We equip hospital waiting rooms. Nurses lose time on routine pulse readings and on fetching patients for video calls, so we want a wheeled service robot with a screen on its chest that goes to the patient.

1. 30 robots a year. Aim for a unit cost under 9,000 euros and under 15,000 euros of tooling in all.
2. It carries our 10.4 inch touch screen (236 x 177 x 17 mm, picture 211 x 158, M4 holes 75 mm apart) with the picture's middle 600 to 800 mm above the floor, and a mini-ITX computer board (170 x 170 mm).
3. It reads oxygen saturation and pulse with our finger clip (30 x 24 x 68 mm), which is kept on the robot.
4. Its head turns and nods. Its two arms, with shoulder and elbow, wave and point; the hands carry nothing.
5. A visitor may pull a hand sideways with 80 N, or force an arm forward or back. Nothing may break.
6. With its arms hanging it turns on the spot inside a 550 mm circle. At most 1.25 m high and 40 kg.
7. It drives at 0.5 m/s or more, climbs ramps of 1 in 12 and thresholds 13 mm high bevelled 1 in 2, and stands on the ramp without power.
8. A push of 40 N at the top of the head, from any side, must not tip it over.
9. In a collision it presses on a leg with no more than 100 N. It must not drive off a stair. A stop button cuts all drives.
10. 24 V supply, to suit our chargers; 3 hours at an average of 70 W. One technician changes the batteries while the robot stands upright.
11. It works indoors and is wiped daily with disinfectant, never hosed.

# The design

**Standing up to a push**

The push at the head shapes the base. Without ballast I reckon with 35 kg (343 N) and a height of 1.09 m, so 40 N at the crown is 44 N m. Three wheels are the simplest base. Inside a 550 mm circle, with room for a bumper, their contacts can stand about 240 mm from the middle. The edges between them then lie only 120 mm out, and 343 x 0.12 = 41 N m falls short. Even 3 kg of ballast would leave only 45. An axle ahead of the middle would also swing the tail out of the circle.

I put two drive wheels on the centre line, 350 mm apart, with a castor ahead and one behind. The robot turns about its own middle. Eight acetal skids hang under the chassis rim, 15 mm off the floor. Pushed forward, it presses the front castor up against a rubber buffer and leans about 4.4 degrees onto the skids 196 mm out. With the centre of mass estimated at 327 mm high, it resists 343 x (0.196 - 0.025) = 59 N m. If the buffer doesn't yield, though, it stands on the castor alone and resists only 46, too near the 44 asked. So a 12.7 mm steel plate of 3 kg is screwed under the chassis, with slots that keep the motors' screws in reach. That makes 38 kg (373 N), with the centre of mass 304 mm high: at least 46 x 38/35 = 50 N m on the castor, and 373 x (0.196 - 0.023) = 65 on the skids.

Four contacts raise another problem. At the foot of a 1 in 12 ramp, rigid castors would hold the drive wheels about 7 mm in the air. If each castor had its own spring, the body would nod whenever it braked. So both castors hang on one frame that swings about a fore-and-aft shaft, against one coil spring. They can only rise and sink together. The spring is pressed from 65 to 46.4 mm at 7.5 N/mm, which gives 139 N, and with the frame's weight the castors carry about 150 N. The body stays level until one castor has taken all of that: 150 x 0.15 = 22.5 N m. Braking asks about 16.

**Driving**

The ramp pulls with 373/12 = 31 N, or 1.2 N m at each 150 mm wheel. The threshold is worse: with 223 N on the drive wheels, 223 x 0.5 x 0.075 / 2 = 4.2 N m each, and I allow 4.6. A 24 V planetary gear motor drives each wheel through a 20 to 30 tooth AT5 belt, for 2.8 N m rated and 5.4 at the current limit. The belt keeps the wheel's load off the motor's shaft. A keyed 12 mm axle in two 6001 bearings carries it, in a milled block. 110 rpm becomes 73, which is 0.58 m/s. A spring-applied brake on each motor holds 0.025 x 51 x 1.5 = 1.9 N m at the wheel without current, against 1.2 on the ramp.

For energy, 70 W over 3 hours is 210 Wh. Two sealed lead batteries of 12 V and 12 Ah hold 288 Wh nominal. Lithium would save some 6 kg, but it costs more and takes the weight from where it helps. Diagonally, where the support edge lies 168 mm out and the lean would take 28 of that, a 32 kg robot would resist only 44 N m, with nothing to spare. Lead stays, low between the wheels.

**Meeting people**

The base cover is the bumper. It stands on four rubber mounts, together 8 N/mm sideways, and can move 13.7 mm before it meets the chassis. Plunger switches open after 2.3 mm. Six twin sonars and two corner rangers slow the robot to 0.15 m/s near anything, and from there I estimate 8.1 mm more to stop. That makes 10.4 x 8 = 83 N on the leg. Two infrared sensors look at the floor 220 mm ahead of the front castor. The brakes stop the robot from full speed in 0.12 m.

Reversing blind, it could back off a stair. So two more rangers sit in the rear of the base cover, below the lid. Their lowest zones look 26 degrees down from 76 mm up and meet the floor 76 / tan 26 = 156 mm out, about 210 mm behind the rear castor. The controller never reverses faster than 0.15 m/s, from which the robot stops in about 8 mm.

The stop button acts through two force-guided relays that cut wheels, servos and brake current. The computer stays on. The arms have no brakes and sink.

**Arms that children will grab**

I allow 0.75 kg for an upper arm and 0.2 kg for forearm and fist. Held level, they ask about 1.2 N m at the shoulder. A small bus servo gives 0.8 rated, so mounting the arm straight on it fails, and every tug would go into its output. A 24 to 60 tooth pair gives 2.0 N m rated. The gear drives the shaft through five ball plungers that slip at about 3 N m, or 8 N at the fist.

A sideways pull of 80 N at 0.37 m is 30 N m. The 15 mm shoulder shaft, bored 11 for the elbow's lead, sees 126 MPa, which heat-treated 42CrMo4 carries easily. Its bearings sit 62 mm apart in a turned housing, and two profile beams tie the left and right shoulder brackets together.

The same servo drives all six upper axes. Elbows and head tilt use a 36 tooth gear, 1.2 N m rated. The forearm asks 0.2; a 1.5 kg head with its weight 50 mm off the axis would ask 0.7. Head pan uses the 60 tooth gear and lifts no weight.

**A body for thirty robots**

An injection mould for a shell 654 mm high would use up the tooling money by itself. The front and rear shells and the base cover are vacuum formed from 3 mm ABS with 3 degrees of draft, then routed. Head, arms and shoulder caps are small and fully curved, so they are printed in resin and painted, with no tooling. The frame is a laser-cut aluminium chassis and three decks on sawn 20 x 20 profile posts, all 235 mm long. It needs no welding jig, and each deck is wired on the bench. Bent sheet carries the screen, the boards, the arm joints and the head's tilt joint; shafts, housings and gears are turned, and the gears hobbed.

The screen leans back 6 degrees with its middle at 711 mm. Foam seals its edge, the side seams, the hatch and the battery door, and the shoulder caps lap over the body.

Cables run behind the board panel and through edge-guarded slots in the decks. Elbow leads pass through the hollow shoulder shafts and head leads through the 18 mm bore of the neck, with slack for the full travel.

Assembly goes upward: the steel plate under the chassis, drives and castors on it, battery tray, decks, screen and collar, head, base cover, shells, arms, caps. The batteries go in last and come out the same way. Behind a door (four screws) and a base lid (four more), the fuse is pulled, two thumb screws free a stop, the leads are unplugged, and each 3.9 kg battery slides out level by its strap.

**Check against the brief**

1. Cost: neither unit nor tooling is costed, and the unit is in doubt with the scanner under 9. Quotes for the parts and the forming moulds have to be set against 9,000 and 15,000 euros before release. Formed shells, printed covers, lead batteries and one servo type serve it.
2. Screen and computer: met, middle at 711 mm, within 600 to 800, and the 170 mm board on the lower deck.
3. Finger clip: a holster and socket at the left front; readings to be tested.
4. Gestures: met on torque.
5. Pulled arms: the shoulder holds 80 N by calculation. The elbow's bearings, 27.5 mm apart, see about 600 N each, close to what so small a bearing stands at rest. They must sit further apart when the elbow is redrawn, and be tested with the printed forearm and wrist. The shoulder slips when forced, and nothing senses it, so the arm hangs until it is clicked back. At the ends of its travel the plungers can't help, and a 5 mm stop pin takes the force: to be tested. The elbow has no clutch, so there the need is missed: 20 N at the fist puts 2.8 N m on its servo, over three times its rating. The elbow gear must also drive through ball plungers, slipping below 1.2 N m, with the servo's current limit set lower still. How they fit has to be worked out; the elbow may grow wider. Forced past 100 degrees it bears on its printed shells, whatever the plungers do: to be tested.
6. Size: met, about a 481 mm circle, which leaves 34 mm a side for the wider elbow, and 1,090 mm high, 1,106 with the head tipped back. Mass: 38 kg estimated with the steel plate, about 39 with a scanner of some 1 kg, and more with the larger batteries under 10 unless the plate gets lighter: to be weighed before the steel is cut.
7. Speed, ramp and holding: met by calculation. Threshold: enough torque, but the wheels need a grip of about 0.54, which a wet sill may not give: to be tested. If they slip, they need a softer tread.
8. Push: by calculation 65 N m fore and aft on the skids, but only 50 on a castor alone if its buffer doesn't yield, against the 44 asked. About 53 diagonally and 60 sideways, where one wheel lifts first. The margins are thin: to be tested.
9. Leg force: 83 N from 0.15 m/s by calculation, to be tested; reversing is never faster. If the sensors miss someone at full speed, the limit is missed. A safety-rated laser scanner at shin height must hold the robot to 0.15 m/s near anyone ahead. Its place in the front cover and its link to the drives have to be worked out, and its price strains the 9,000 euros. Stairs: two sensors watch the floor ahead and two rangers the floor behind, to be tested. Stop button: met.
10. 24 V: met, by two 12 V batteries in series. Whether the buyer's chargers suit lead and the 3 A charging fuse has to be asked. Three hours: not shown. The 288 Wh are a 20-hour rating. Drained in three hours, lead gives roughly three quarters of that, 216 Wh against 210, and ageing and the cut-off at 22.5 V take more. Larger batteries must go in, their size and mass worked out against the ballast, and be tested when aged. Battery change: met.
11. Wiping: the screen's edge and the body's seams are sealed. The rear vents, the gap under the hem, the speaker grilles and the sensor ports in the base stay open, so it takes a damp cloth and never a hose: to be tested. Whether the ABS, the paint and the resin withstand daily disinfectant isn't shown: the buyer has to name the agents, and samples must be tried under load before the materials are settled.

The model that follows doesn't have the redrawn elbow under 5, the scanner under 9 or the larger batteries under 10 yet. I won't release it until all three are in.

design.py (build123d, millimetres) builds the pieces and their assembly, and ends with product, the parts list, where each made piece names the folder of its shop programs. Its other words: bodies: what moves as one, the first standing still; joins: how the copies of a body hold; joints: a tree, each at 0 in the pose drawn; stops: copies that meet at the end of a range; couples: gears, screws, belts and cables; rolls: how it runs on the floor; springs: their two ends; cables: drawn only; order: each copy with the way it comes from, and how far; show: about six seconds of the product at work; along: threaded on before the wire is fixed; yearly: how many are made in a year; spec: the ratings, loads, sizes and flows of such a product; drives: what moves each axis; tools: tool points with their payload. Part 1 of 5:

FILE: design.py
"""Hospital assistant robot: a two-wheel base, a body with a chest screen, two arms with shoulder and elbow, and a head that pans and tilts."""
import math
from bisect import bisect
from collections import defaultdict
from functools import cache
from itertools import accumulate

from build123d import *


UP, DOWN = (Align.CENTER, Align.CENTER, Align.MIN), (Align.CENTER, Align.CENTER, Align.MAX)
CUT, KEEP = Mode.SUBTRACT, Mode.INTERSECT
SIDES = (1, -1)  # the robot's left (+x), then its right

# ---------------------------------------------------------------- axes
WHEEL_D, WHEEL_W, TRACK = 150, 32, 350
AXLE_Z = WHEEL_D / 2
SHOULDER_Z, ARM_X, UPPER_ARM, REACH = 808, 209, 162, 208
ELBOW_BENT = {1: 20, -1: 88}
SHOULDER_RANGE, ELBOW_RANGE, PAN_RANGE, TILT_RANGE = (-20, 100), (0, 100), 60, 15
TILT_Z = 955

# ---------------------------------------------------------------- base cover
SHELL_WALL, DRAFT = 3, 3  # of the vacuum formed pieces
BASE_R, BASE_LOW, BASE_TOP, BASE_ROUND = 238, 42, 168, 30
BASE_OPENING = (392, 332, 150)
SPLICE, SPLICE_Z, SPLICE_TURN = (44, 58, 8), (80, 120), 3  # the plates that tie the halves at the sides
SONAR_TURNS, SONAR_Z, SONAR_PITCH, SONAR_D = (0, 60, 120, 180, 240, 300), 86, 26, 16
SLIT_TURNS, SLIT_Z, SLIT = (-33, 33), 76, (80, 14)
STEP_BACK, STEP_Z, STEP_DIP, STEP_SCREWS, STEP_PORT = 217, 82.5, 20, 37, (30, 9.5)  # each beam leaves by an open port and meets the floor 220 ahead of the castor
CORNER_TURN, CORNER_BACK, CORNER_SCREWS, CORNER_PORT = 25.5, 226, 16, (11, 10)  # a ranger in each slit's inner end; with the front sonar they see the whole path from 0.3 m on
STAIR_TURNS, STAIR_PAD, STAIR_PORT = (161, 199), (20, 26), 14  # two more rangers, below the base lid; their lowest zones meet the floor 210 behind the castor
LAMP_TURNS, LAMP_Z, LAMP_D = (-16, 16), 53, 8
RIB_TURNS, RIB_R, RIB_T, RIB_GAP = (-19.5, 19.5, 148, 212), 204, 10, 1  # under a foot, ribs and switch holders land on the chassis 2 before the switches would
SILL_Z, SILL_R, LID_GAP = 106, 6, 0.4  # the batteries' way out through the rear half
BASE_LID, BASE_LID_Z, BASE_LID_SCREWS, GUSSET_PITCH, GUSSET_R = (266, 38), 119, (110, 130), 60, 192  # its lid's lap, screws and gussets

# ---------------------------------------------------------------- body: z, half width, depth to the front, depth to the rear, fullness
TRUNK = [(120, 217, 185, 191, 2.3), (160, 212, 181, 187, 2.3), (280, 198, 172, 175, 2.4), (400, 181, 162, 160, 2.55), (500, 164, 153, 147, 2.9), (560, 155, 149, 140, 3.4),
         (610, 153, 146, 135, 4), (670, 159, 140, 129, 4.4), (750, 172, 130, 120, 4.4), (810, 176, 121, 113, 4.2), (870, 176, 112, 106, 4.2)]
HEM, TRUNK_TOP, SEAM = 170, 824, 0.55
SHIELD_HALF, SHIELD_TOP, SHIELD_HIGH, SHIELD_BLEND = 100, 630, 90, 22
HOLLOW_HALF, HOLLOW_LOW, HOLLOW_DEEP = 114, 300, 9
DISH_HALF, DISH_Z, DISH_HIGH, DISH_RIM, DISH_DEEP = 72, 388, 168, 0.4, 16
SCREEN_Y, SCREEN_Z, SCREEN_LEAN, LIT_AREA = -110, 711, 6, (211, 158)
RECESS, RECESS_R, RECESS_FLARE, RECESS_RISE = (224, 170), 10, 0.42, 0.2  # the sill flares less than the brow, by twice the rise
WINDOW, WINDOW_R, RECESS_FLOOR_R, RECESS_RIM_R = (214, 161), 4, 3, 6
SCREEN = Plane((0, SCREEN_Y, SCREEN_Z), (1, 0, 0), (0, -math.cos(math.radians(SCREEN_LEAN)), math.sin(math.radians(SCREEN_LEAN))))
CALL_Z, CALL_HOLE, RANGER_Z, RANGER_HOLE = 599, 22.5, 519, 20.5
OVAL_TURN, OVAL_WALL, OVAL_LAP = 50, 1.6, 5  # the ovals are seen square from this turn; their outlines, across and high:
OVALS = [[(-15, 438), (-3, 461), (35, 468), (76, 464), (85, 440), (64, 405), (24, 395), (-5, 411)],
         [(-35, 342), (-18, 368), (25, 376), (78, 381), (94, 358), (78, 311), (35, 291), (-2, 293), (-28, 314)],
         [(-54, 234), (-37, 258), (5, 266), (62, 272), (99, 266), (93, 222), (48, 198), (-12, 197), (-44, 211)]]
HATCH, HATCH_Z, HATCH_R = (156, 190), 398, 16
DOOR_W, DOOR_TOP, DOOR_R, DOOR_SIDE, DOOR_TURNS = 210, 280, 10, 19, {192: 56, 262: 54.5}  # the batteries' way out, open at the hem; the heights and turns of its screws
LID_WALL, LID_LAP, TAPE_W, TAPE, TAPE_FREE = 2.5, 7, 5, 1, 1.5  # hatch and door lap over the shell, on foam tape
RIVET_HOLE, RIVET_NUT_HEAD, DOOR_BOSS = 6, (6.9, 0.5), (11, 4)  # the door's screws go into M4 rivet nuts
PORTS, PORTS_Y, PORTS_Z = (104, 36), 174, 228  # the door's sunk field for main switch, charging socket and USB
ROCKER_X, ROCKER_HOLE, JACK_X, JACK_HOLE, USB_X, USB_HOLE = -28, (30.2, 22.2), 8, 11.2, 34, (15, 17)
VENT, VENT_PITCH, VENT_COUNT, VENT_Z = (110, 7), 15, 6, 610
STOP_Z, STOP_HOLE, STOP_DEPTH = 712, 22.5, 47  # a 22 mm panel device to IEC 60947-5-1
REAR_BUTTONS = {"reset button": 72, "release button": 108}  # their turns, beside the stop button
SEAM_SCREW_TURN, SHOULDER_HOLE = 5, 43
PROBE, HOLSTER_Z, HOLSTER_TURN = (30, 24, 68), 574, 34
LEAD_Z, LEAD_TURN, LEAD_THREAD, PLUG_NOSE, PLUG_ELBOW = 548, 18, 14, (10, 11), (14, 22)  # the socket of its lead, and the angled plug

# ---------------------------------------------------------------- shoulder caps and collar: z, half width, front y, rear y, fullness
COVER_WALL = 2.2  # of the printed covers
YOKE = [(800, 180, -126, 118, 4.2), (826, 180, -124, 116, 4.2), (850, 179, -109, 110, 3.9), (870, 172, -89, 99, 3.4), (887, 158, -63, 82, 3), (898, 141, -37, 60, 2.7), (904, 120, -12, 38, 2.5), (906, 94, 4, 22, 2.4)]
YOKE_EDGE = [(0, 815), (40, 816), (92, 821), (125, 816), (152, 810), (190, 816)]  # its lower edge: x, z
SCOOP = [(828, 68, -150, 50, 3), (850, 85, -152, 72, 2.8), (880, 104, -152, 90, 2.6), (915, 116, -150, 98, 2.5)]
COLLAR_SUNK, CAP_GAP, SOCKET_R, BOND = 7, 0.4, 108, 0.1  # BOND: the glue line
CHIMNEY_D, CHIMNEY_Z, NECK_SEAL = 58, 857, (35, 62, 2)  # the collar rises round the neck, and a rubber disc on the neck shuts it
MIC_Y, MIC_Z, MIC_BOSS, MIC_D = -115, 837, 23, 9.7
SPEAKER_AT, SPEAKER_RISE, SPEAKER_D, SPEAKER_SUNK, GRILLE_HOLE, GRILLE_PITCH = (42, -102, 849), 40, 36, 8, 2.5, 6.5

# ---------------------------------------------------------------- head
HEAD = [(872, 30, -32, 30, 2), (875, 50, -52, 48, 2.1), (885, 69, -71, 66, 2.2), (905, 85, -87, 82, 2.3), (940, 96, -99, 95, 2.4), (985, 101, -104, 101, 2.4), (1015, 100, -100, 99, 2.35),
        (1040, 91, -89, 90, 2.25), (1060, 74, -72, 74, 2.1), (1073, 52, -50, 52, 2), (1079, 27, -26, 27, 2), (1080.5, 10, -10, 10, 2)]
CREST = [(1032, 82, -84, -6, 2.6), (1052, 79, -84, -4, 2.6), (1064, 66, -81, -3, 2.5), (1075, 47, -75, -4, 2.4), (1083, 26, -64, -12, 2.2), (1086, 9, -48, -28, 2)]
BROW_Z, BROW_R = 1057, 195  # the arc of the crest's lower edge
CAMERA_Z, CAMERA_Y, CAMERA_BOSS, CAMERA_D = 1074, -84, 32, 14
EAR_Z, EAR_R, EAR_SEAT, EAR_HIGH, EAR_SCREWS = 972, 49, 89, 42, 60
EYE_X, EYE_Y, EYE_Z, EYE_TURN, EYE_RISE = 46, -94, 1008, 20, 11
EYE_D, EYE_SOCKET, EYE_SUNK, EYE_DOME, EYE_TUBE = 47, 74, 10, 5, 22
TWINKLE = [(-15, -5), (0, 6), (15, -5)]  # the lit arc in each eye
NOSE_Z, NOSE_R, NOSE_Y = 982, 11, -99
MOUTH_Z, MOUTH, MOUTH_R = 936, (150, 60), 22
SMILE_HALF, SMILE_ENDS, SMILE_LOW, SMILE_THICK = 40, 957, 919, 19

# ---------------------------------------------------------------- arms, from the joint down: z, half width, front y, rear y, fullness
ARM_WALL = 2
UPPER = [(-190, 18, -4, 4, 3.5), (-187.5, 23.5, -12, 12, 4.5), (-181, 25.4, -20.5, 20.5, 5.5), (-171, 25.5, -26, 26, 5.5), (-157, 25.5, -28, 28, 5.5), (-128, 25.6, -28, 28, 4.8), (-96, 27, -32, 32, 3.6),
         (-62, 27.5, -33, 33, 2.9), (-36, 26, -32, 32, 2.9), (-4, 27, -37, 37, 3.2), (17, 26, -33, 33, 3.1), (30, 20, -23, 23, 2.6), (37, 12, -11, 11, 2.1), (38.5, 4, -4, 4, 2)]
FORE = [(-142, 23, -24, 24, 3), (-125, 25, -26, 26, 3), (-90, 28, -29, 29, 3), (-50, 30.5, -31, 31, 4), (-20, 31, -30, 30, 5.5), (0, 31, -27, 27, 6), (13, 31, -22, 22, 6), (21, 30.5, -13, 13, 6), (24, 29.5, -5, 5, 6)]
FIST = [(-208, 18, -16, 16, 3.5), (-205, 25, -24, 24, 4), (-196, 29, -30, 30, 4.5), (-178, 30, -31, 31, 4.5), (-158, 28, -29, 29, 4), (-142.5, 23.5, -24.5, 24.5, 3)]
FINGER_PITCH, CHEEK, ELBOW_ROOM, WRIST = 14, 26.2, 30, (28, 30, 6)
UPPER_SCREWS, FORE_SCREWS = (-44, -80), (-54, -116)
HUB_PEG, HUB_PCD, HUB_ACCESS = 5, 25, 9.6  # each cheek has four pegs in its hub's flange, and a hole for the end screw

# ---------------------------------------------------------------- frame
THICK, PLATE, SHEET, THIN = 6.35, 4.76, 3.04, 1.9  # stock thicknesses
CLEAR = {2: 2.2, 2.5: 2.9, 3: 3.4, 4: 4.5, 5: 5.5, 6: 6.6}  # clearance holes
PITCH = {2: 0.4, 2.5: 0.45, 3: 0.5, 4: 0.7, 5: 0.8, 6: 1, 8: 1.25}
PILOT, BOSS, HEAD_ROOM = 2.3, 9, 6.4  # for 2.9 tapping screws
CLINCH_HOLE = 5.4  # for M4 self-clinching nuts
CHASSIS_R, CHASSIS_Z, WHEEL_BAY, WHEEL_GAP = 221, 42, 150, 4  # the base cover gives 13.7 before it meets the rim
FLOOR = CHASSIS_Z + PLATE
POST, POST_L, POST_CORE, POST_THREAD = 20, 235, 4.2, 14  # 20 x 20 profile with 6 mm slots
POST_SLOT = [(3, 10), (3, 8.2), (5.5, 8.2), (5.5, 6.6), (2.9, 4)]  # half of one slot
POSTS = [(236, 208), (200, 176), (156, 124)]  # their spacing, storey by storey
DECK_Z = [FLOOR + POST_L + k * (POST_L + SHEET) for k in range(3)]  # undersides of the lower, waist and shoulder deck
DECKS = [(356, 270, 110), (280, 220, 60), (306, 168, 24)]
SHOULDER_DECK_Y = 6
BLOCK_W, BLOCK_H, BLOCK_PAD, BLOCK_SCREWS, BLOCK_IN, INSERT_D, INSERT_L = 44, 16, 11, 28, 24, 5, 6  # the blocks that carry the shells
MOUNT_TURNS, MOUNT_R, MOUNT_D, MOUNT_H, FOOT_T = (60, 120, 240, 300), 204, 15, 25, 4  # together 8 N a mm sideways
# Each bumper switch hangs on the cover with its ball in a dimple of the chassis. A bump of 2.3 (19 N) from any side lifts the ball by the 0.5 that opens the contact,
# and the ball then runs on the flat for the other 11.4. Sonars and corner rangers slow the robot to 0.15 m/s within 0.5 m of anything: from that its motors stop it in 8.1.
BUMPER_TURNS, BUMPER_R, BUMPER_THREAD, BUMPER_L, BUMPER_BALL, BUMPER_NOSE, BUMPER_NUT = (48, 132, 228, 312), 200, 12, 40, 6, 4.5, (17, 4)
DIMPLE, DIMPLE_HOLE, BUMPER_SUNK, SHELF_Z, SHELF_T = 9, 5, 1.5, 66, 5
SONAR_BACK, SONAR_SCREWS = 223, 52
BALLAST, BALLAST_SCREWS, BALLAST_SLOT = (164, 190, 12.7), (50, 140), 10  # 3 kg of steel under the chassis; the slots let the motors' screws through
# The skids clear a ramp of 1 in 12 and a threshold of 13. They catch the robot when it is pushed 4 degrees over, and it then bears 65 N m.
SKID_TURNS, SKID_R, SKID_CLEAR, SKID_SINK = [middle + turn for middle in (0, 180) for turn in (-38, -19.5, 19.5, 38)], 208, 15, 11.2

# ---------------------------------------------------------------- wheel drives and castors
BLOCK_X, BLOCK_L, BLOCK_WIDE, BLOCK_TOP, BLOCK_BOLTS, TRAY_BOLTS = 100, 40, 56, 106, (38, 24), (210, 32)
DOWEL, DOWEL_L, DOWEL_OUT, DOWEL_DEEP, DOWEL_HOLE = 5, 12, 4.5, 9, 5.02  # two square each block on the chassis
DOWEL_SLOT = (6, 5.05)  # one dowel places the block in a reamed hole, and the other turns it square in a slot that points at that hole
MOTOR_X, MOTOR_L, MOTOR_D, MOTOR_BOSS, MOTOR_PCD, MOTOR_FOOT, MOTOR_BOLTS = 72, 155, 42, 25, 32, (40, 74), (52, 58)  # the foot's screws: x, and their spacing
BELT_SLACK, BELT_TIGHT = 7, 2  # how far a motor slides toward its axle, and away from it
BELT_X, BELT_PITCH, BELT_TEETH, BELT_W, PULLEY_TEETH, BELT_CENTRES = 89.5, 5, 51, 10, (20, 30), 64.51  # AT5
BEARINGS = {"6001": (12, 28, 8, 17.1), "6802": (15, 24, 5, 17.9), "688": (8, 16, 5, 10.6), "6805": (25, 37, 7, 28.8)}  # bore, outside, width, inner ring
PRESS = 0.01  # a seat is so much smaller than its bearing or dowel, N7
KEY, KEYWAY, KEY_L, KEY_DEEP, KEYS_X = 4, 3.98, 16, 2.5, (83, TRACK / 2)  # DIN 6885, the keyway P9
CASTOR_Y, CASTOR_H, CASTOR_D, CASTOR_TRAIL, CASTOR_HOLES, CASTOR_WELL = 175, 70, 50, 23, 48, 100
# Both castors hang on one frame that swings about a shaft under the chassis, so they rise and sink only together: the body stands firm on them up to 22 N m
# (its brakes ask 16), and leans against the spring beyond. They carry 150 N and the drive wheels the rest. With the front castor on a threshold bevelled 1 in 2
# the wheels keep 167 N and push 53; at the foot of a ramp of 1 in 12 they keep 154 and push 23. The frame rises 8 before it meets its buffers, and sinks 10
# while a sill or a ramp's crest lifts the drive wheels.
SWING_X, SWING_Z, SWING_D, SWING_BORE, SWING_PLAY, SWING_RANGE = 94, 31, 15.875, 16, 0.5, (-6.3, 4.8)
PIVOT, PIVOT_Y, PIVOT_SCREWS = (44.45, 22.225, 20), 110, 30  # wide, high and long; where it starts
RISER, RISER_SCREWS, RISER_PIN, RISER_ROOM = (31.75, 50.8, 25), 18, (6, 30), (40, 29)
RISER_Y = PIVOT_Y + PIVOT[2] + SWING_PLAY + RISER[2] / 2
CARRIER_TOP, CARRIER_PAD, CARRIER_ARM, CARRIER_EAR = CASTOR_H + THICK, 64, (117, 188), 34  # the arm: where its inner edge lies, and where its outer edge meets the pad
SPRING_Y, SPRING_POST, SPRING_POSTS, SEAT_T, BUFFER, DROOP_AT = 106, 80, 60, 2, (15, 15, 10), (25, 122)  # a buffer: across, high, stud
SPRING_L, SPRING_FREE, SPRING_D, SPRING_WIRE, SPRING_COILS = FLOOR + SPRING_POST - CARRIER_TOP - 2 * SEAT_T, 65, 32, 3.2, 6
# The batteries slide out to the rear, level, with their tabs running away from the bar.
BATTERY, TRAY_LIP, TONGUE_W, TONGUE_Y, TONGUE_LIP, BAR_W, BAR_POST, FUSE_HOLES = (98, 151, 95), 24, 176, 185, 12, 50, 100, 52
PAD, PAD_SQUEEZED, SPACER, STRAP, STRAP_LOOP, BOOT = (70, 16, 5), 3.5, (3, 130, 6), (25, 1.5, 60), (24, 50), (9, 5, 18)
BATTERY_X, BATTERY_Z, TAB, TAB_X, TAB_Y = (BATTERY[0] + SPACER[0] + 0.5) / 2, BLOCK_TOP + THIN, (6.3, 0.8, 7), 35, 65
BATTERY_STOP_FOOT, BATTERY_STOP_SCREWS, CLINCH_HOLE_M5 = 28, [(side * 80, 92) for side in SIDES], 6.4

# ---------------------------------------------------------------- geared joints
# A joint's own frame: its plate lies from z = 0 to SHEET, servo and housing behind it, gears in front, the servo toward +x.
SERVO, SERVO_NOSE, SERVO_HOLES = (46.5, 28.5, 34), 11.25, [(u, v) for u in (-8, 32) for v in (-11, 11)]
HORN_D, HORN_H, HORN_PCD, HORN_PILOT = 19, 2, 14, 8
PILOT_PLAY, SERVO_HOLE = 0.04, 2.6  # a housing's pilot bore and its servo's close holes hold the gears' centres within 0.1
END_PLAY = 0.1  # a small gear seats on its shaft's shoulder, so far clear of the bearing: the end screws don't load the balls
MODULE, PINION_TEETH, SMALL_TEETH, LARGE_TEETH, BACKLASH = 1, 24, 36, 60, 0.08
GEAR_Z, GEAR_W, SPIGOT, SQUARE = 5, 5, 2.5, 5.6
GEAR_TOP = GEAR_Z + GEAR_W
SMALL_CENTRES, LARGE_CENTRES = (MODULE * (PINION_TEETH + teeth) / 2 for teeth in (SMALL_TEETH, LARGE_TEETH))
SPINE_X, SPINE, SPINE_PAST, SPINE_END, FLANGE_L = 12, (46, 25), 6, 32, 8  # the spine is a channel; its flanges run past both axes
SHOULDER_X = POST_L / 2 + SHEET  # two posts lie between the shoulder brackets as beams
SMALL_L, SHOULDER_L, NECK_L = 30, ARM_X - SPINE_X - SHEET - FLANGE_L - 1 - SHOULDER_X, 77  # lengths of the housings
SMALL_PCD, SHOULDER_PCD, NECK_PCD, FLANGE_PCD, NECK_TOP_PCD = 25, 37, 47.5, 24, 27
HOUSING_TURNS, NECK_TURNS = (60, 180, 300), (-90, 0, 90)
DETENT_R, DETENT_TURNS, DETENT_SEAT = 20, (54, 126, 180, 270, 306), 2.8  # no two gaps are alike: after a slip one ball at most finds a wrong seat, too little to hold the arm
SHOULDER_PIN, SHOULDER_SLOT, SHOULDER_STOP_R, STOP_DEEP, PAN_PIN, PAN_SLOT, PAN_STOP_R = 5, 5.2, 16, 3.5, 3, 3.8, 25.5
STOP_SWEEP, STOP_BIAS = SHOULDER_RANGE[1] - SHOULDER_RANGE[0], sum(SHOULDER_RANGE) / 2
SHOULDER_W, SHOULDER_FOOT, SHOULDER_BOLTS = 156, 32, [(100, -40), (100, 40)]
BEAM_Y, BEAM_Z, CAP_SCREW_Y, CAP_POST = 50, 838, 70, 13
TILT_X, NECK_RISE, HEAD_PLATE_Y = 24, 77, -37
NECK_Z = DECK_Z[2] + SHEET + NECK_L  # the top of the neck's housing
FACE_SCREWS, SKULL_SCREWS, SKULL_POST = [(-72, 978), (72, 978), (0, 1042)], [(-60, 1012), (60, 1012)], 60
CHEEK_SCREWS, NECK_SLOT = (20, 20), (92, 43)

# Turned pieces: where they start along z, their outside and their bore as (diameter, length), and the chamfer.
AXLE = (MOTOR_X, [(12, BLOCK_X + BLOCK_L - MOTOR_X), (17, (TRACK - WHEEL_W) / 2 - BLOCK_X - BLOCK_L), (11.98, WHEEL_W + 4)], [], 0.5)
CLIP_W, CLIP_D = 1.1, 11.5  # the groove for a circlip, DIN 471
AXLE_GROOVES = [(BLOCK_X - CLIP_W, CLIP_W, CLIP_D), ((TRACK + WHEEL_W) / 2, CLIP_W, CLIP_D)]  # from, width, diameter
SWING_SHAFT = (-RISER_Y - RISER[2] / 2, [(SWING_D, 2 * RISER_Y + RISER[2])], [], 0.8)
SPRING_SEAT = (0, [(CARRIER_EAR, SEAT_T), (25, 4)], [(CLEAR[4], SEAT_T + 4)], 0.4)
SKID = (SKID_CLEAR, [(24, CHASSIS_Z - SKID_CLEAR)], [], 2)
SMALL_HOUSING = (-SMALL_L, [(31, SMALL_L), (19 - PILOT_PLAY, SPIGOT)], [(16 - PRESS, 5), (14, SMALL_L + SPIGOT - 10), (16 - PRESS, 5)], 0.3)
SHOULDER_HOUSING = (-SHOULDER_L, [(40, SHOULDER_L - 14), (44, 14), (28 - PILOT_PLAY, SPIGOT)], [(24 - PRESS, 5), (22, SHOULDER_L + SPIGOT - 10), (24 - PRESS, 5)], 0.4)
NECK_HOUSING = (-NECK_L, [(55, NECK_L), (41 - PILOT_PLAY, SPIGOT)], [(37 - PRESS, 7), (34.5, NECK_L + SPIGOT - 14), (37 - PRESS, 7)], 0.4)
ELBOW_SHAFT, TILT_SHAFT = ((-SMALL_L - 4 - end, [(8, end), (10.5, 4), (8, SMALL_L + GEAR_TOP + end)], [], 0.3) for end in (6.3, 2.8))
ELBOW_HUB = (0, [(14, 4.3), (36, 2.3)], [(SQUARE, 6.6)], 0.3)  # it stands 0.3 past the shaft's end, so that the end screw clamps it
SHOULDER_SHAFT = (-SHOULDER_L - 1 - FLANGE_L - SPIGOT, [(16, SPIGOT), (40, FLANGE_L), (17.5, 1), (15, SHOULDER_L + 25.5)], [(11, SHOULDER_L + FLANGE_L + SPIGOT + 26.5)], 0.4)  # a servo's plug, 9 x 5, passes its bore
SHOULDER_GROOVE, SHOULDER_FLAT = (22.2, CLIP_W, 14.3), (12.5, 20, 7)  # the flat: from, to, and its distance from the axis
NECK = (-NECK_L - NECK_RISE, [(36, NECK_RISE - 1), (28.5, 1), (25, NECK_L + 19)], [(18, NECK_RISE + NECK_L + 19)], 0.5)
NECK_FLAT = (10.5, 17.5, 11.7)
PINION = (HORN_H, [(HORN_D, GEAR_Z - HORN_H), (MODULE * (PINION_TEETH + 2), GEAR_W)], [(HORN_PILOT, GEAR_TOP - HORN_H)], 0.3)
SMALL_GEAR = (SPIGOT + END_PLAY, [(10.5, GEAR_Z - SPIGOT - END_PLAY), (MODULE * (SMALL_TEETH + 2), GEAR_W)], [(SQUARE, GEAR_TOP - SPIGOT - END_PLAY)], 0.3)
SHOULDER_GEAR = (SPIGOT, [(17.5, GEAR_Z - SPIGOT), (MODULE * (LARGE_TEETH + 2), GEAR_W)], [(15.03, GEAR_TOP - SPIGOT)], 0.3)
PAN_GEAR = (SPIGOT, [(28.5, GEAR_Z - SPIGOT), (MODULE * (LARGE_TEETH + 2), GEAR_W), (38, 8)], [(25.03, GEAR_TOP - SPIGOT + 8)], 0.3)
DETENT_HUB = (GEAR_TOP + 0.2, [(50, 12)], [(15.03, 12)], 0.5)
PINION_SINK, HUB_SCREW_Z, PAN_SCREW_Z = (4.1, 2.2), 16.2, 14

# ---------------------------------------------------------------- electrics
LCD, LCD_BACK, VESA = (236, 177, 11), (120, 100, 6), 75  # 10.4 inch touch panel, VESA 75
GASKET, GASKET_FREE = 2, 3  # the foam as squeezed, and as cut
LCD_SUNK = SHELL_WALL + GASKET + LCD[2] + LCD_BACK[2]
SCREEN_BRACKET_W, SCREEN_BOLTS, SCREEN_FOOT_Y, SCREEN_TAB_Y = 104, 76, -68, -68
COMPUTER, COMPUTER_Y, COMPUTER_POST, COMPUTER_HOLES = 170, -12, 10, [(-78.7, 74.8), (78.8, 52), (-78.7, -80.1), (78.8, -80.1)]  # mini-ITX; its sockets face the left, with 100 of room
SOCKET_COUNT, SOCKET_PITCH, SOCKET_Z, SUPPLY_SOCKET = 7, 18, 16, (-67, 40)
PANEL_Y, PANEL_W, PANEL_H, PANEL_FOOT, PANEL_BOLTS = 96, 168, 208, 22, (110, 83)
BOARD, BOARD_T, BOARD_HOLES, BOARD_POST, BOARDS_Z = (110, 84), 1.6, (100, 74), 6, (347, 440)
HATCH_SCREWS, CONVERTER_Z, CONVERTER_HOLES = (130, 156), 394, 64
EYE_BOARD, EYE_SCREWS, SMILE_BOARD, SMILE_SCREWS, SMILE_BACK = (42, 66), 58, (114, 42), 104, -66
PANEL_SLOT_X, LOWER_SLOT_Y, WAIST_SLOT_Y, SHOULDER_SLOT_X, SCREEN_SLOT_Y, HEAD_SLOT_Z, DUCT_Y = 70, 116, 70, 52, -72, 1000, 142  # the cables' ways; the duct clears the boards' relays and mated plugs, 25 high
SLOTS = {"Lower": (112, 22), "Waist": (92, 28), "Shoulder": (46, 20), "Panel": (112, 18), "Screen": (70, 38), "Head": (86, 42)}  # each is lined with an edge guard
GUARD, GUARD_X, GUARD_HOLES = (70, 36, 26), -125, 84  # the batteries' low-voltage cut-off
POWER_PLUGS = {"battery": (-36, -33), "main switch": (-21, -33), "guard": (-3, -33), "converter in": (34, -33), "charger": (-44, -21.5), "converter out": (-45.2, -8.8), "computer": (-33, 12), "screen": (-46, 12),
               "left arm": (-36, 33), "head": (-22, 33), "right arm": (-8, 33), "link": (12, 33), "rear buttons": (35, 33), "fan": (48, -8)}
DRIVE_PLUGS = {"left motor": (34.5, -34), "link": (0, -34), "right motor": (-29.5, -34), "bumpers": (-48, -9), "sonars": (-38, 34), "left step": (-25, 34), "right step": (-13, 34), "floor lamps": (8, 34),
               "ranger": (18.5, 34), "call button": (29, 34), "face lamps": (39.5, 34), "computer": (53.5, 6)}
PEG_HOLE, PEG_PITCH, PEG_BEHIND = 3, 12.34, 3.17  # the pegs of a two-pole Mega-Fit header
SMILE_PLUGS, EYE_PLUG = {"supply": (0, 4), "left": (16, 14), "right": (-16, 14)}, (0, -15)
FAN, FAN_H, FAN_HOLES, MODULE_X, MODULE_HOLES, ANTENNA_AT = 60, 15, 50, 74, 76, (-48, 66)


# ---------------------------------------------------------------- sculpted bodies
def blend(rows, at):
    """The row at that height, on curves that pass through the given rows and never overshoot them."""
    steps = [b[0] - a[0] for a, b in zip(rows, rows[1:])]
    rates = [[(v - u) / h for u, v in zip(a, b)] for a, b, h in zip(rows, rows[1:], steps)]
    slopes = [rates[0], *([2 * p * q / (p + q) if p * q > 0 else 0 for p, q in zip(a, b)] for a, b in zip(rates, rates[1:])), rates[-1]]
    k = min(max(bisect([r[0] for r in rows], at) - 1, 0), len(steps) - 1)
    t, h = (at - rows[k][0]) / steps[k], steps[k]
    return [(1 + 2 * t) * (1 - t) ** 2 * a + t * (1 - t) ** 2 * h * p + t * t * (3 - 2 * t) * b + t * t * (t - 1) * h * q for a, b, p, q in zip(rows[k], rows[k + 1], slopes[k], slopes[k + 1])]


def oval(half, deep, full, turn):
    """The point of a section that lies at that turn from its side. full: 2 is an ellipse, 5 nearly square."""
    c, s = math.cos(turn), math.sin(turn)
    r = (abs(c) ** full + abs(s) ** full) ** (-1 / full)
    return half * r * c, deep * r * s


def sculpt(rows, wall=0.0, count=30):
    """A smooth solid along z through rows (z, half width, front y, rear y, fullness); with a wall, the room inside it."""
    runs = [0, *accumulate(math.dist(a[:4], b[:4]) for a, b in zip(rows, rows[1:]))]
    along = [(s, *r) for s, r in zip(runs, rows)]

    def row(s):
        return blend(along, s)[1:]

    def inner(s):  # the row moved in by the wall, square to the flank
        r, a, b = row(s), row(max(s - 0.5, 0)), row(min(s + 0.5, runs[-1]))
        rise, flare = b[0] - a[0], b[1] - a[1]
        size = math.hypot(rise, flare)
        side, lift = wall * rise / size, wall * flare / size
        return [r[0] + lift, r[1] - side, *(r[i] + way * (wall * math.hypot(rise, b[i] - a[i]) + way * lift * (b[i] - a[i])) / rise for i, way in ((2, 1), (3, -1))), r[4]]

    wires = []
    for k in range(count):
        z, half, front, rear, full = (inner if wall else row)(runs[-1] * k / (count - 1))
        points = [oval(half, (rear - front) / 2, full, 2 * math.pi * (i + 3.5) / 32) for i in range(32)]
        wires.append(Wire([Edge.make_spline([Vector(x, y + (front + rear) / 2, z) for x, y in points], periodic=True, parameters=list(range(33)))]))
    return Solid.make_loft(wires)


def ease(inside, width):
    """0 outside an edge, 1 from width inside it, and a smooth step between."""
    t = min(max(inside / width, 0), 1)
    return t * t * (3 - 2 * t)


def relief(x, z):
    """How far the belly lies out of the plain body: the shield under the screen, the hollow below it and the oval dish."""
    shield = ease((1 - ((abs(x) / SHIELD_HALF) ** 3 + (max(SHIELD_TOP - z, 0) / SHIELD_HIGH) ** 3) ** (1 / 3)) * SHIELD_HIGH + SHIELD_BLEND / 2, SHIELD_BLEND)
    hollow = ease(HOLLOW_HALF - abs(x), 32) * ease(z - HOLLOW_LOW, 180) * ease(SHIELD_TOP + 10 - z, 70)
    dish = ease(1 - math.hypot(x / DISH_HALF, (z - DISH_Z) / DISH_HIGH), DISH_RIM) * (1 - 0.8 * ease(z - DISH_Z, DISH_HIGH))
    return -HOLLOW_DEEP * hollow * (1 - 0.75 * shield) - DISH_DEEP * dish


def trunk_point(side, z, turn):
    """A point of the body's outside; side -1 is the front, 1 the rear; turn runs from 0 at the left seam to 180 at the right."""
    _, half, front, rear, full = blend(TRUNK, z)
    x, y = oval(half, front if side < 0 else rear, full, math.radians(turn))
    x *= 1 - math.tan(math.radians(DRAFT)) * y / half
    return Vector(x, side * (y + (relief(x, z) if side < 0 else 0)), z)


def trunk_place(side, z, turn, inset=0.0):
    """The plane that touches the body there, its z pointing out and its y up."""
    across = (trunk_point(side, z, turn + 0.2) - trunk_point(side, z, turn - 0.2)) * side
    out = across.cross(trunk_point(side, z + 0.5, turn) - trunk_point(side, z - 0.5, turn)).normalized()
    return Plane(trunk_point(side, z, turn) - out * inset, across, out)


@cache
def trunk(side, inset=0.0):
    """All that lies behind the front skin (or before the rear skin), inset from the outside; it runs past the hem, the top and the seams."""
    columns, levels = (61, 65) if side < 0 else (41, 41)
    low, high = HEM - 24 - inset, TRUNK_TOP + 24 + inset
    grid = [[trunk_place(side, low + (high - low) * k / (levels - 1), -6 + 192 * i / (columns - 1), inset).origin for i in range(columns)] for k in range(levels)]
    return Solid.extrude(Face.make_surface_from_array_of_points(grid, tol=0.12, min_deg=3, max_deg=3), (0, -side * (260 + inset), 0))


def trunk_bounds(side):
    """The room in which a shell is trimmed."""
    return Solid.make_box(500, 250, TRUNK_TOP - HEM, Plane((-250, SEAM if side > 0 else -250 - SEAM, HEM)))


# ---------------------------------------------------------------- features that many pieces share
def round_body(points, corner=None, radius=0):
    """A body of revolution about z from its corners (radius, z), one of which may be rounded."""
    with BuildPart() as body:
        with BuildSketch(Plane.XZ) as section:
            Polygon(*points, align=None)
            if corner:
                fillet(section.vertices().sort_by_distance((*points[corner], 0))[0], radius)
        revolve(axis=Axis.Z)
    return body.part


def contour(start, steps, edge, way):
    """Corners (radius, z) along an outside (way 1) or a bore (way -1), each edge that stands out chamfered."""
    points, z = [], start
    for k, (d, length) in enumerate(steps):
        falls = [way * (d - steps[j][0]) / 2 if 0 <= j < len(steps) else 9 for j in (k - 1, k + 1)]
        first, last = (min(edge, fall / 2, length / 2) if fall > 0 else 0 for fall in falls)
        points += [(d / 2 - way * first, z)] + [(d / 2, z + first)] * bool(first) + [(d / 2, z + length - last)] * bool(last) + [(d / 2 - way * last, z + length)]
        z += length
    return points


def turned(start, outside, bore, edge):
    outer = contour(start, outside, edge, 1)
    return round_body(outer + (contour(start, bore, edge, -1)[::-1] if bore else [(0, outer[-1][1]), (0, start)]))


def top_of(piece):
    """Where a turned piece ends."""
    return piece[0] + sum(length for _, length in piece[1])


def tapped(d, depth):
    """A blind tapped hole that runs down from z = 0, with its core hole and the drill's point."""
    core, deep = (d - PITCH[d]) / 2, depth + 3 * PITCH[d]
    return round_body([(0, 0), (d / 2, 0), (d / 2, -depth), (core, -depth), (core, -deep), (0, -deep - 0.6 * core)])


def teeth(count):
    """The outline of an involute spur gear, 20 degrees, with a tooth on +x."""
    pitch = MODULE * count / 2
    base, root, tip = pitch * math.cos(math.radians(20)), pitch - 1.25 * MODULE, pitch + MODULE

    def flank(r, way, tooth):
        unrolled = [math.tan(a) - a for a in (math.acos(base / max(radius, base)) for radius in (pitch, r))]
        turn = 2 * math.pi * tooth / count + way * ((math.pi * MODULE / 2 - BACKLASH) / 2 / pitch + unrolled[0] - unrolled[1])
        return r * math.cos(turn), r * math.sin(turn)

    low, edges = max(base, root), []
    for k in range(count):
        edges += [Edge.make_three_point_arc(*(flank(r, way, k) for r in (low, pitch, tip))) for way in (-1, 1)]
        edges += [Edge.make_line(flank(root, way, k), flank(low, way, k)) for way in (-1, 1) if low > root]
        edges += [Edge.make_line(flank(tip, -1, k), flank(tip, 1, k)), Edge.make_line(flank(root, 1, k), flank(root, -1, k + 1))]
    return Face(Wire(edges))


def gear_gaps(count):
    """What the hob takes from a blank."""
    with BuildPart() as gaps:
        with BuildSketch(Plane.XY.offset(GEAR_Z - 1)):
            Circle(MODULE * (count / 2 + 2))
            add(teeth(count), mode=CUT)
        extrude(amount=GEAR_W + 2)
    return gaps.part


def folded(corners, thickness, bend=1.25):
    """The section of a bent sheet whose middle runs through these corners; bend: the inner radius, in thicknesses."""
    points = [Vector(*p) for p in corners]
    ways = [(b - a).normalized() for a, b in zip(points, points[1:])]
    square = [Vector(-w.Y, w.X) for w in ways]
    out = [square[0], *((a + b) / (1 + a.dot(b)) for a, b in zip(square, square[1:])), square[-1]]
    left, right = ([p + o * way * thickness / 2 for p, o in zip(points, out)] for way in (1, -1))
    with BuildSketch() as section:
        Polygon(*(right + left[::-1]), align=None)
        for k in range(1, len(points) - 1):
            inner, outer = (left[k], right[k]) if ways[k - 1].cross(ways[k]).Z > 0 else (right[k], left[k])
            for corner, radius in ((outer, (bend + 1) * thickness), (inner, bend * thickness)):
                fillet(section.vertices().sort_by_distance(corner)[0], radius)
    return section.sketch


def ring_of(pcd, turns):
    return [(pcd / 2 * math.cos(math.radians(t)), pcd / 2 * math.sin(math.radians(t))) for t in turns]


def grid_of(across, along, x=0.0, y=0.0):
    return [(x + i * across / 2, y + j * along / 2) for i in SIDES for j in SIDES]


def pilot_bore(housing):
    return round(housing[1][-1][0] + PILOT_PLAY, 2)


def joint_holes(housing, pcd, centres, turns=HOUSING_TURNS):
    """The holes that a plate needs for a joint: the housing's spigot and screws, the servo's horn and screws."""
    with BuildSketch() as holes:
        Circle(pilot_bore(housing) / 2)
        with Locations(*ring_of(pcd, turns)):
            Circle(CLEAR[3] / 2)
        with Locations((centres, 0)):
            Circle(HORN_D / 2 + 0.5)
            with Locations(*SERVO_HOLES):
                Circle(SERVO_HOLE / 2)
    return holes.sketch


def facing(x=0.0, y=0.0, z=0.0, way=1):
    """A plane through that point that looks to the front (way 1) or to the rear (way -1), its y up."""
    return Plane((x, y, z), (way, 0, 0), (0, -way, 0))


def across(z, y=0.0):
    """A plane that looks along +x."""
    return Plane((0, y, z), (0, 1, 0), (1, 0, 0))


def rod(plane, d, low, high):
    """A cylinder along a plane's z."""
    return Solid.make_cylinder(d / 2, high - low, plane.offset(low))


# ---------------------------------------------------------------- base cover and what it carries
def base_body(inset=0.0):
    """The base cover as a solid, inset from its outside."""
    lean = math.tan(math.radians(DRAFT))
    r = BASE_R - inset * math.hypot(1, lean)
    low, top = BASE_LOW - 4 * inset, BASE_TOP - inset
    return round_body([(0, low), (r + (BASE_LOW - low) * lean, low), (r - (top - BASE_LOW) * lean, top), (0, top)], 2, BASE_ROUND - inset)


def base_radius(z):
    return BASE_R - (z - BASE_LOW) * math.tan(math.radians(DRAFT))


def rim_place(turn, r, z, x=0.0):
    """A plane that looks out of the base, turned from the front by turn."""
    return Plane(Rot(0, 0, turn) * facing(x, -r, z).location)


def in_half(side, turns):
    """Those of the turns that lie in the front (-1) or rear (1) half."""
    return [t for t in turns if side * math.cos(math.radians(t)) < 0]


def wall_screws(turn, heights=SPLICE_Z):
    """Where the base cover is screwed to a splice or a rib."""
    return [Plane(Rot(0, 0, turn) * Pos(0, -base_radius(z), z) * Rot(90 - DRAFT, 0, 0)) for z in heights]


def lid_screws():
    return [at for turn in in_half(1, RIB_TURNS) for at in wall_screws(turn, BASE_LID_SCREWS)]


def sill_prism(grow=0.0):
    """The notch for the batteries; it runs out above the cover."""
    with BuildPart() as prism:
        with BuildSketch(facing(0, 0, BASE_TOP, -1)):
            RectangleRounded(DOOR_W + 2 * grow, 2 * (BASE_TOP - SILL_Z + grow), SILL_R + grow)
        extrude(amount=2 * BASE_R)
    return prism.part


def base_holes(side):
    """The round holes of a half: plane and diameter."""
    sonars = [(rim_place(t, BASE_R, SONAR_Z, way * SONAR_PITCH / 2), SONAR_D + 1) for t in in_half(side, SONAR_TURNS) for way in SIDES]
    lamps = [(rim_place(t, BASE_R, LAMP_Z), LAMP_D) for t in in_half(side, LAMP_TURNS)]
    stairs = [(rim_place(t, BASE_R, SLIT_Z), STAIR_PORT) for t in in_half(side, STAIR_TURNS)]
    screws = [at for hand in SIDES for at in wall_screws(hand * (90 + side * SPLICE_TURN))] + lid_screws() * (side > 0)
    return sonars + lamps + stairs + [(at.offset(1), CLEAR[4]) for at in screws]


def make_base_cover(side):
    """The front (-1) or rear (1) half."""
    with BuildPart() as cover:
        add(base_body())
        add(base_body(SHELL_WALL), mode=CUT)
        with Locations((0, side * (SEAM + BASE_R / 2), 0)):
            Box(3 * BASE_R, BASE_R, 3 * BASE_TOP, mode=KEEP)
        with BuildSketch(Plane.XY.offset(BASE_TOP)):
            RectangleRounded(*BASE_OPENING)
        extrude(amount=-2 * SHELL_WALL, mode=CUT)
        add([rod(at, d, -12, 1) for at, d in base_holes(side)], mode=CUT)
        if side < 0:
            with BuildSketch(*[rim_place(t, BASE_R, SLIT_Z) for t in SLIT_TURNS]):
                SlotOverall(*SLIT)
            extrude(amount=-14, mode=CUT)
        else:
            add(sill_prism(), mode=CUT)
    return cover.part


def make_base_lid():
    """It fills the rear half's notch, stands on its sill and laps over its wall"""
    with BuildPart() as gussets:
        with BuildSketch(Plane.XY.offset(SILL_Z)), GridLocations(GUSSET_PITCH, 0, 3, 1):
            Rectangle(SHELL_WALL, 2 * BASE_R)
        extrude(amount=BASE_TOP - SILL_Z)
        add(round_body([(0, SILL_Z), (BASE_R, SILL_Z), (GUSSET_R, BASE_TOP), (0, BASE_TOP)]), mode=CUT)
    with BuildPart() as lid:
        with BuildSketch(facing(0, 0, BASE_LID_Z, -1)):
            RectangleRounded(*BASE_LID, SILL_R)
        extrude(amount=2 * BASE_R)
        add(base_body(-BOND - SHELL_WALL), mode=KEEP)
        add(base_body(-BOND) - sill_prism(-LID_GAP), mode=CUT)
        add(base_body() & sill_prism(-LID_GAP))
        add(base_body(SHELL_WALL) - gussets.part, mode=CUT)
        with BuildSketch(Plane.XY.offset(BASE_TOP)):
            RectangleRounded(*BASE_OPENING)
        extrude(amount=-2 * SHELL_WALL, mode=CUT)
        add([rod(at, CLEAR[4], -1, 2 * SHELL_WALL) for at in lid_screws()], mode=CUT)
    return lid.part


def make_cover_rib():
    """Drawn at the front. It is bonded into the base cover and props its ledge; the two at the rear take the lid's screws"""
    with BuildPart() as rib:
        with BuildSketch(Plane.XY.offset(FLOOR + RIB_GAP)), Locations((0, -RIB_R)):
            Rectangle(RIB_T, BASE_R - RIB_R, align=(Align.CENTER, Align.MAX))
        extrude(amount=BASE_TOP)
        chamfer(rib.faces().sort_by(Axis.Z)[0].edges().sort_by(Axis.Y)[-1], 1)
        add(base_body(SHELL_WALL + BOND), mode=KEEP)
        add([rod(at, INSERT_D, -12, 0) for at in wall_screws(0, BASE_LID_SCREWS)], mode=CUT)
    return rib.part


def make_base_splice():
    """Drawn at the left, behind the seam"""
    middle = sum(SPLICE_Z) / 2
    with BuildPart() as splice:
        with BuildSketch(across(middle).offset(base_radius(middle) - SHELL_WALL - SPLICE[2])):
            RectangleRounded(*SPLICE[:2], 5)
        extrude(amount=2 * SPLICE[2])
        add(base_body(SHELL_WALL + BOND), mode=KEEP)
        add([rod(at, INSERT_D, -16, 0) for side in SIDES for at in wall_screws(90 + side * SPLICE_TURN)], mode=CUT)
    return splice.part


def rim_spots(r, turns):
    """Places on the chassis, turned from the front."""
    return ring_of(2 * r, [turn - 90 for turn in turns])


def make_sonar_holder(foot=True):
    """Drawn at the front. It is bonded into the base cover; the four at the sides have a foot that stands on a rubber mount."""
    low = FLOOR + MOUNT_H
    with BuildPart() as holder:
        with BuildSketch(facing(0, -SONAR_BACK, SONAR_Z)):
            RectangleRounded(62, 26, 4)
            if foot:
                with Locations((0, low - SONAR_Z)):
                    Rectangle(22, SONAR_Z - low, align=(Align.CENTER, Align.MIN))
            with GridLocations(SONAR_PITCH, 0, 2, 1):
                Circle(SONAR_D / 2 + 0.2, mode=CUT)
        extrude(amount=14)
        if foot:
            with BuildSketch(Plane.XY.offset(low)):
                with Locations((0, -MOUNT_R)):
                    Circle(11)
                    Rectangle(22, SONAR_BACK - MOUNT_R, align=(Align.CENTER, Align.MAX))
                    Circle(CLEAR[4] / 2, mode=CUT)
            extrude(amount=FOOT_T)
        add(base_body(SHELL_WALL + BOND), mode=KEEP)
        with Locations(facing(0, -SONAR_BACK, SONAR_Z)), GridLocations(SONAR_SCREWS, 0, 2, 1):
            Cylinder(0.85, 6, align=UP, mode=CUT)
    return holder.part


def make_switch_holder():
    """Drawn at the front: a shelf for a bumper switch on a solid leg, which takes what presses the cover down. It is bonded into the cover"""
    wide, toe, leg, back, low, high = 28, BUMPER_R + 2, BUMPER_R + 15, BASE_R - 11, FLOOR + RIB_GAP, SHELF_Z + 44
    with BuildPart() as holder:
        with BuildSketch(Plane.YZ):
            Polygon((-BASE_R, low), (-toe, low), (-toe, low + 4), (-leg, low + 10), (-leg, SHELF_Z + SHELF_T), (-back, high), (-BASE_R, high), align=None)
        extrude(amount=wide / 2, both=True)
        with Locations((0, -BUMPER_R, low)):
            Cylinder(BUMPER_NUT[0] / 2 + 2, SHELF_Z - low, align=UP, mode=CUT)  # the lower nut passes between the toes
        with BuildSketch(Plane.XY.offset(SHELF_Z)), Locations((0, -BUMPER_R)):
            Circle(11)
            Rectangle(22, leg - BUMPER_R, align=(Align.CENTER, Align.MAX))
            Circle(BUMPER_THREAD / 2 + 0.3, mode=CUT)
        extrude(amount=SHELF_T)
        add(base_body(SHELL_WALL + BOND), mode=KEEP)
    return holder.part


def step_place(turn):
    """The seat of a step sensor, which looks out and down."""
    return Plane(rim_place(turn, STEP_BACK, STEP_Z).location * Rot(STEP_DIP, 0, 0))


def corner_place(turn):
    """The seat of a corner ranger, which looks straight out."""
    return rim_place(turn, CORNER_BACK, SLIT_Z)


@cache
def make_left_slit_window():
    """Drawn at the front: a smoked pane for the slit. Step sensor and corner ranger each have two posts and an open port."""
    corner = corner_place(CORNER_TURN - SLIT_TURNS[1])
    with BuildPart() as posts:
        with Locations(step_place(0)), GridLocations(STEP_SCREWS, 0, 2, 1):
            Cylinder(3, 22, align=UP)
        with Locations(corner), GridLocations(0, CORNER_SCREWS, 1, 2):
            Cylinder(2.5, 10, align=UP)
        add(base_body(SHELL_WALL + 1), mode=KEEP)
    with BuildPart() as window:
        with BuildSketch(facing(0, -STEP_BACK, SLIT_Z)):
            SlotOverall(SLIT[0] + 8, SLIT[1] + 8)
        extrude(amount=24)
        add(base_body(SHELL_WALL + BOND), mode=KEEP)
        with BuildSketch(facing(0, -STEP_BACK, SLIT_Z)):
            SlotOverall(SLIT[0] - 0.6, SLIT[1] - 0.6)
        extrude(amount=24)
        add(base_body(0.8), mode=KEEP)
        add(base_body(SHELL_WALL + 1.6), mode=CUT)
        add(posts.part)
        with BuildSketch(step_place(0)):
            RectangleRounded(*STEP_PORT, 2)
        extrude(amount=26, mode=CUT)
        with Locations(step_place(0)), GridLocations(STEP_SCREWS, 0, 2, 1):
            Cylinder(0.85, 7, align=UP, mode=CUT)
        with BuildSketch(corner):
            RectangleRounded(*CORNER_PORT, 2)
        extrude(amount=12, mode=CUT)
        with Locations(corner), GridLocations(0, CORNER_SCREWS, 1, 2):
            Cylinder(0.85, 5.5, align=UP, mode=CUT)
    return window.part


def make_stair_ranger_holder():
    """Drawn at the front. It is bonded into the rear half, and its ranger watches the floor behind"""
    at = corner_place(0)
    with BuildPart() as holder:
        with BuildSketch(at):
            RectangleRounded(*STAIR_PAD, 3)
            RectangleRounded(*CORNER_PORT, 2, mode=CUT)
        extrude(amount=12)
        add(base_body(SHELL_WALL + BOND), mode=KEEP)
        with Locations(at), GridLocations(0, CORNER_SCREWS, 1, 2):
            Cylinder(0.85, 5.5, align=UP, mode=CUT)
    return holder.part


def make_right_slit_window():
    with BuildPart() as window:
        add(mirror(make_left_slit_window(), Plane.YZ, mode=Mode.PRIVATE))
    return window.part


# ---------------------------------------------------------------- body shells
def recess(grow=0.0):
    """The sunk frame of the screen."""
    with BuildPart() as pocket:
        deep, flares = 48, (RECESS_FLARE, RECESS_FLARE + RECESS_RISE, RECESS_FLARE - RECESS_RISE)  # of the sides, the brow and the sill
        side, brow, sill = (half + grow * (math.hypot(1, flare) - flare) for half, flare in zip((RECESS[0] / 2, RECESS[1] / 2, RECESS[1] / 2), flares))
        corner = Plane(SCREEN.from_local_coords((-side, brow, -grow)), SCREEN.x_dir, -SCREEN.y_dir)
        add(Solid.make_wedge(2 * side, deep, brow + sill, -deep * flares[0], -deep * flares[1], 2 * side + deep * flares[0], brow + sill + deep * flares[2], corner))
        fillet(pocket.edges().filter_by(lambda e: abs((e % 0).dot(SCREEN.z_dir)) > 0.5), RECESS_R + grow)
        fillet(pocket.faces().sort_by(Axis(SCREEN.origin, SCREEN.z_dir))[0].edges(), RECESS_FLOOR_R + grow)
    return pocket.part

def front_body(inset=0.0):
    """All that lies behind the front skin with its recess, inset from the outside."""
    with BuildPart() as body:
        add(trunk(-1, inset))
        add(recess(inset), mode=CUT)
        fillet(next(f for f in body.faces() if f.inner_wires()).inner_wires()[0].edges(), RECESS_RIM_R - inset)
    return body.part


def oval_plane(side):
    return Plane(Rot(0, 0, side * OVAL_TURN) * facing().location)


def oval_outline(side, k, grow=0.0):
    """An oval's outline in its plane, grown all round."""
    line = Edge.make_spline([Vector(side * u, z) for u, z in OVALS[k]], periodic=True)
    spots = [line @ (i / 32) + (line % (i / 32)).cross(Vector(0, 0, -side)) * grow for i in range(32)]
    return Face(Wire([Edge.make_spline(spots[::-side], periodic=True)]))


def oval_prism(side, k, grow=0.0):
    return Solid.extrude(oval_plane(side).offset(110) * oval_outline(side, k, grow), oval_plane(side).z_dir * 130)


def seam_screw(side, hand, deck):
    """Where a shell is screwed to the block on that deck."""
    at = trunk_place(-1, DECK_Z[deck] + SHEET + BLOCK_H / 2, SEAM_SCREW_TURN)
    spot, out = (Vector(hand * v.X, -side * v.Y, v.Z) for v in (at.origin, at.z_dir))
    return Plane(spot, z_dir=out)


def door_screws():
    return [trunk_place(1, z, 90 + hand * (90 - turn)) for z, turn in DOOR_TURNS.items() for hand in SIDES]


def shell_holes(side):
    """The round holes of a shell: plane and diameter."""
    own = [(CALL_Z, 90, CALL_HOLE), (RANGER_Z, 90, RANGER_HOLE), (LEAD_Z, LEAD_TURN, LEAD_THREAD + 0.5)] if side < 0 else [(STOP_Z, turn, STOP_HOLE) for turn in (90, *REAR_BUTTONS.values())]
    nuts = [(at, RIVET_HOLE) for at in door_screws() if side > 0]
    return [(seam_screw(side, hand, deck), CLEAR[4]) for hand in SIDES for deck in range(3)] + [(trunk_place(side, z, turn), d) for z, turn, d in own] + nuts


def shoulder_way():
    """The room that the shoulder housings need."""
    return rod(Plane((0, 0, SHOULDER_Z), z_dir=(1, 0, 0)), SHOULDER_HOLE, -200, 200)


def make_front_shell():
    with BuildPart() as shell:
        add(front_body())
        add(trunk_bounds(-1), mode=KEEP)
        add(front_body(SHELL_WALL), mode=CUT)
        with BuildSketch(SCREEN):
            RectangleRounded(*WINDOW, WINDOW_R)
        extrude(amount=5, both=True, mode=CUT)
        add([oval_prism(side, k) for side in SIDES for k in range(3)], mode=CUT)
        add([shoulder_way(), *(rod(at, d, -7, 4) for at, d in shell_holes(-1))], mode=CUT)
    return shell.part


def hatch_outline(grow=0.0):
    return Pos(0, HATCH_Z) * RectangleRounded(HATCH[0] + 2 * grow, HATCH[1] + 2 * grow, HATCH_R + grow, mode=Mode.PRIVATE)


def door_outline(grow=0.0):
    """It runs out below the hem."""
    low = HEM - DOOR_R - 1
    return Pos(0, (DOOR_TOP + low) / 2) * RectangleRounded(DOOR_W + 2 * grow, DOOR_TOP - low + 2 * grow, DOOR_R + grow, mode=Mode.PRIVATE)


def make_rear_shell():
    with BuildPart() as shell:
        add(trunk(1))
        add(trunk_bounds(1), mode=KEEP)
        add(trunk(1, SHELL_WALL), mode=CUT)
        with BuildSketch(facing(way=-1)):
            add([hatch_outline(), door_outline()])
            with Locations((0, VENT_Z)), GridLocations(0, VENT_PITCH, 1, VENT_COUNT):
                SlotOverall(*VENT)
        extrude(amount=200, mode=CUT)
        add([shoulder_way(), *(rod(at, d, -7, 4) for at, d in shell_holes(1))], mode=CUT)
    return shell.part


@cache
def make_left_oval(k):
    """A blue panel that is bonded behind its window."""
    with BuildPart() as panel:
        add(oval_prism(1, k, OVAL_LAP))
        add(trunk(-1, SHELL_WALL + BOND), mode=KEEP)
        add(trunk(-1, SHELL_WALL + BOND + OVAL_WALL), mode=CUT)
    return panel.part


def make_right_oval(k):
    with BuildPart() as panel:
        add(mirror(make_left_oval(k), Plane.YZ, mode=Mode.PRIVATE))
    return panel.part


def make_hatch():
    """It laps over the shell, and stands on four legs on the board panel"""
    back = facing(0, PANEL_Y + SHEET, 0, -1)
    legs = [back.shift_origin(back.from_local_coords(p)) for p in grid_of(*HATCH_SCREWS, 0, HATCH_Z)]
    with BuildPart() as hatch:
        with BuildSketch(back):
            add(hatch_outline(LID_LAP))
        extrude(amount=90)
        add(trunk(1, -TAPE - LID_WALL), mode=KEEP)
        add(trunk(1, -TAPE) - [rod(at, 12, 0, 90) for at in legs], mode=CUT)
        with Locations(*[at.offset(90) for at in legs]):
            CounterBoreHole(CLEAR[4] / 2, 4.2, 86, 91)
    return hatch.part


def make_battery_door():
    """With it and the base lid off, the main fuse and the stop's thumb screws are in reach, and each battery is drawn out by its strap"""
    field, low, high = facing(0, PORTS_Y, PORTS_Z, -1), HEM + 0.5, DOOR_TOP + LID_LAP
    with BuildPart() as kept:  # what stays of the inside: the floor and walls of the sunk field
        with BuildSketch(field.offset(-2)):
            RectangleRounded(PORTS[0] + 4, PORTS[1] + 4, 8)
        extrude(amount=30)
    with BuildPart() as door:
        with BuildSketch(facing(0, 100, (low + high) / 2, -1)):
            RectangleRounded(DOOR_W + 2 * DOOR_SIDE, high - low, DOOR_R)
        extrude(amount=100)
        add(trunk(1, -TAPE - LID_WALL), mode=KEEP)
        add(trunk(1, -TAPE) - kept.part, mode=CUT)
        with BuildSketch(field):
            RectangleRounded(*PORTS, 6)
        extrude(amount=30, mode=CUT)
        with BuildSketch(field):
            for x, size in ((ROCKER_X, ROCKER_HOLE), (USB_X, USB_HOLE)):
                with Locations((x, 0)):
                    Rectangle(*size)
            with Locations((JACK_X, 0)):
                Circle(JACK_HOLE / 2)
        extrude(amount=-3, mode=CUT)
        add([rod(at, DOOR_BOSS[0], 0, DOOR_BOSS[1]) for at in door_screws()])  # each boss bears on the shell, and on its nut's head
        for d, high in ((CLEAR[4], DOOR_BOSS[1] + 1), (RIVET_NUT_HEAD[0] + 0.6, RIVET_NUT_HEAD[1])):
            add([rod(at, d, -1, high) for at in door_screws()], mode=CUT)
    return door.part


def make_lid_tape(outline):
    """Foam tape round an opening of the rear shell, stuck to its lid, and as thick as it is before it is squeezed"""
    with BuildPart() as tape:
        with BuildSketch(facing(0, 100, 0, -1)):
            add(outline(1 + TAPE_W))
            add(outline(1), mode=CUT)
            with Locations((0, HEM + 4)):
                Rectangle(2 * DOOR_W, HEM, align=(Align.CENTER, Align.MAX), mode=CUT)
        extrude(amount=100)
        add(trunk(1, -TAPE), mode=KEEP)
        add(trunk(1, TAPE_FREE - TAPE), mode=CUT)
    return tape.part


def make_seam_tape(hand):
    """Foam tape on the rear shell's left (1) or right edge, from the hem to the shoulder; the front shell squeezes it"""
    high = SHOULDER_Z - SHOULDER_HOLE / 2 - 1
    outer, inner = ([(hand * p.X, p.Z) for p in (trunk_place(1, HEM + 1 + (high - HEM - 1) * k / 40, 0, inset).origin for k in range(41))] for inset in (0.2, SHELL_WALL))
    with BuildPart() as tape:
        with BuildSketch(facing(0, SEAM)):
            with BuildLine():
                Spline(outer)
                Spline(inner)
                for k in (0, -1):
                    Line(outer[k], inner[k])
            make_face()
        extrude(amount=TAPE_FREE, dir=(0, -1, 0))
    return tape.part
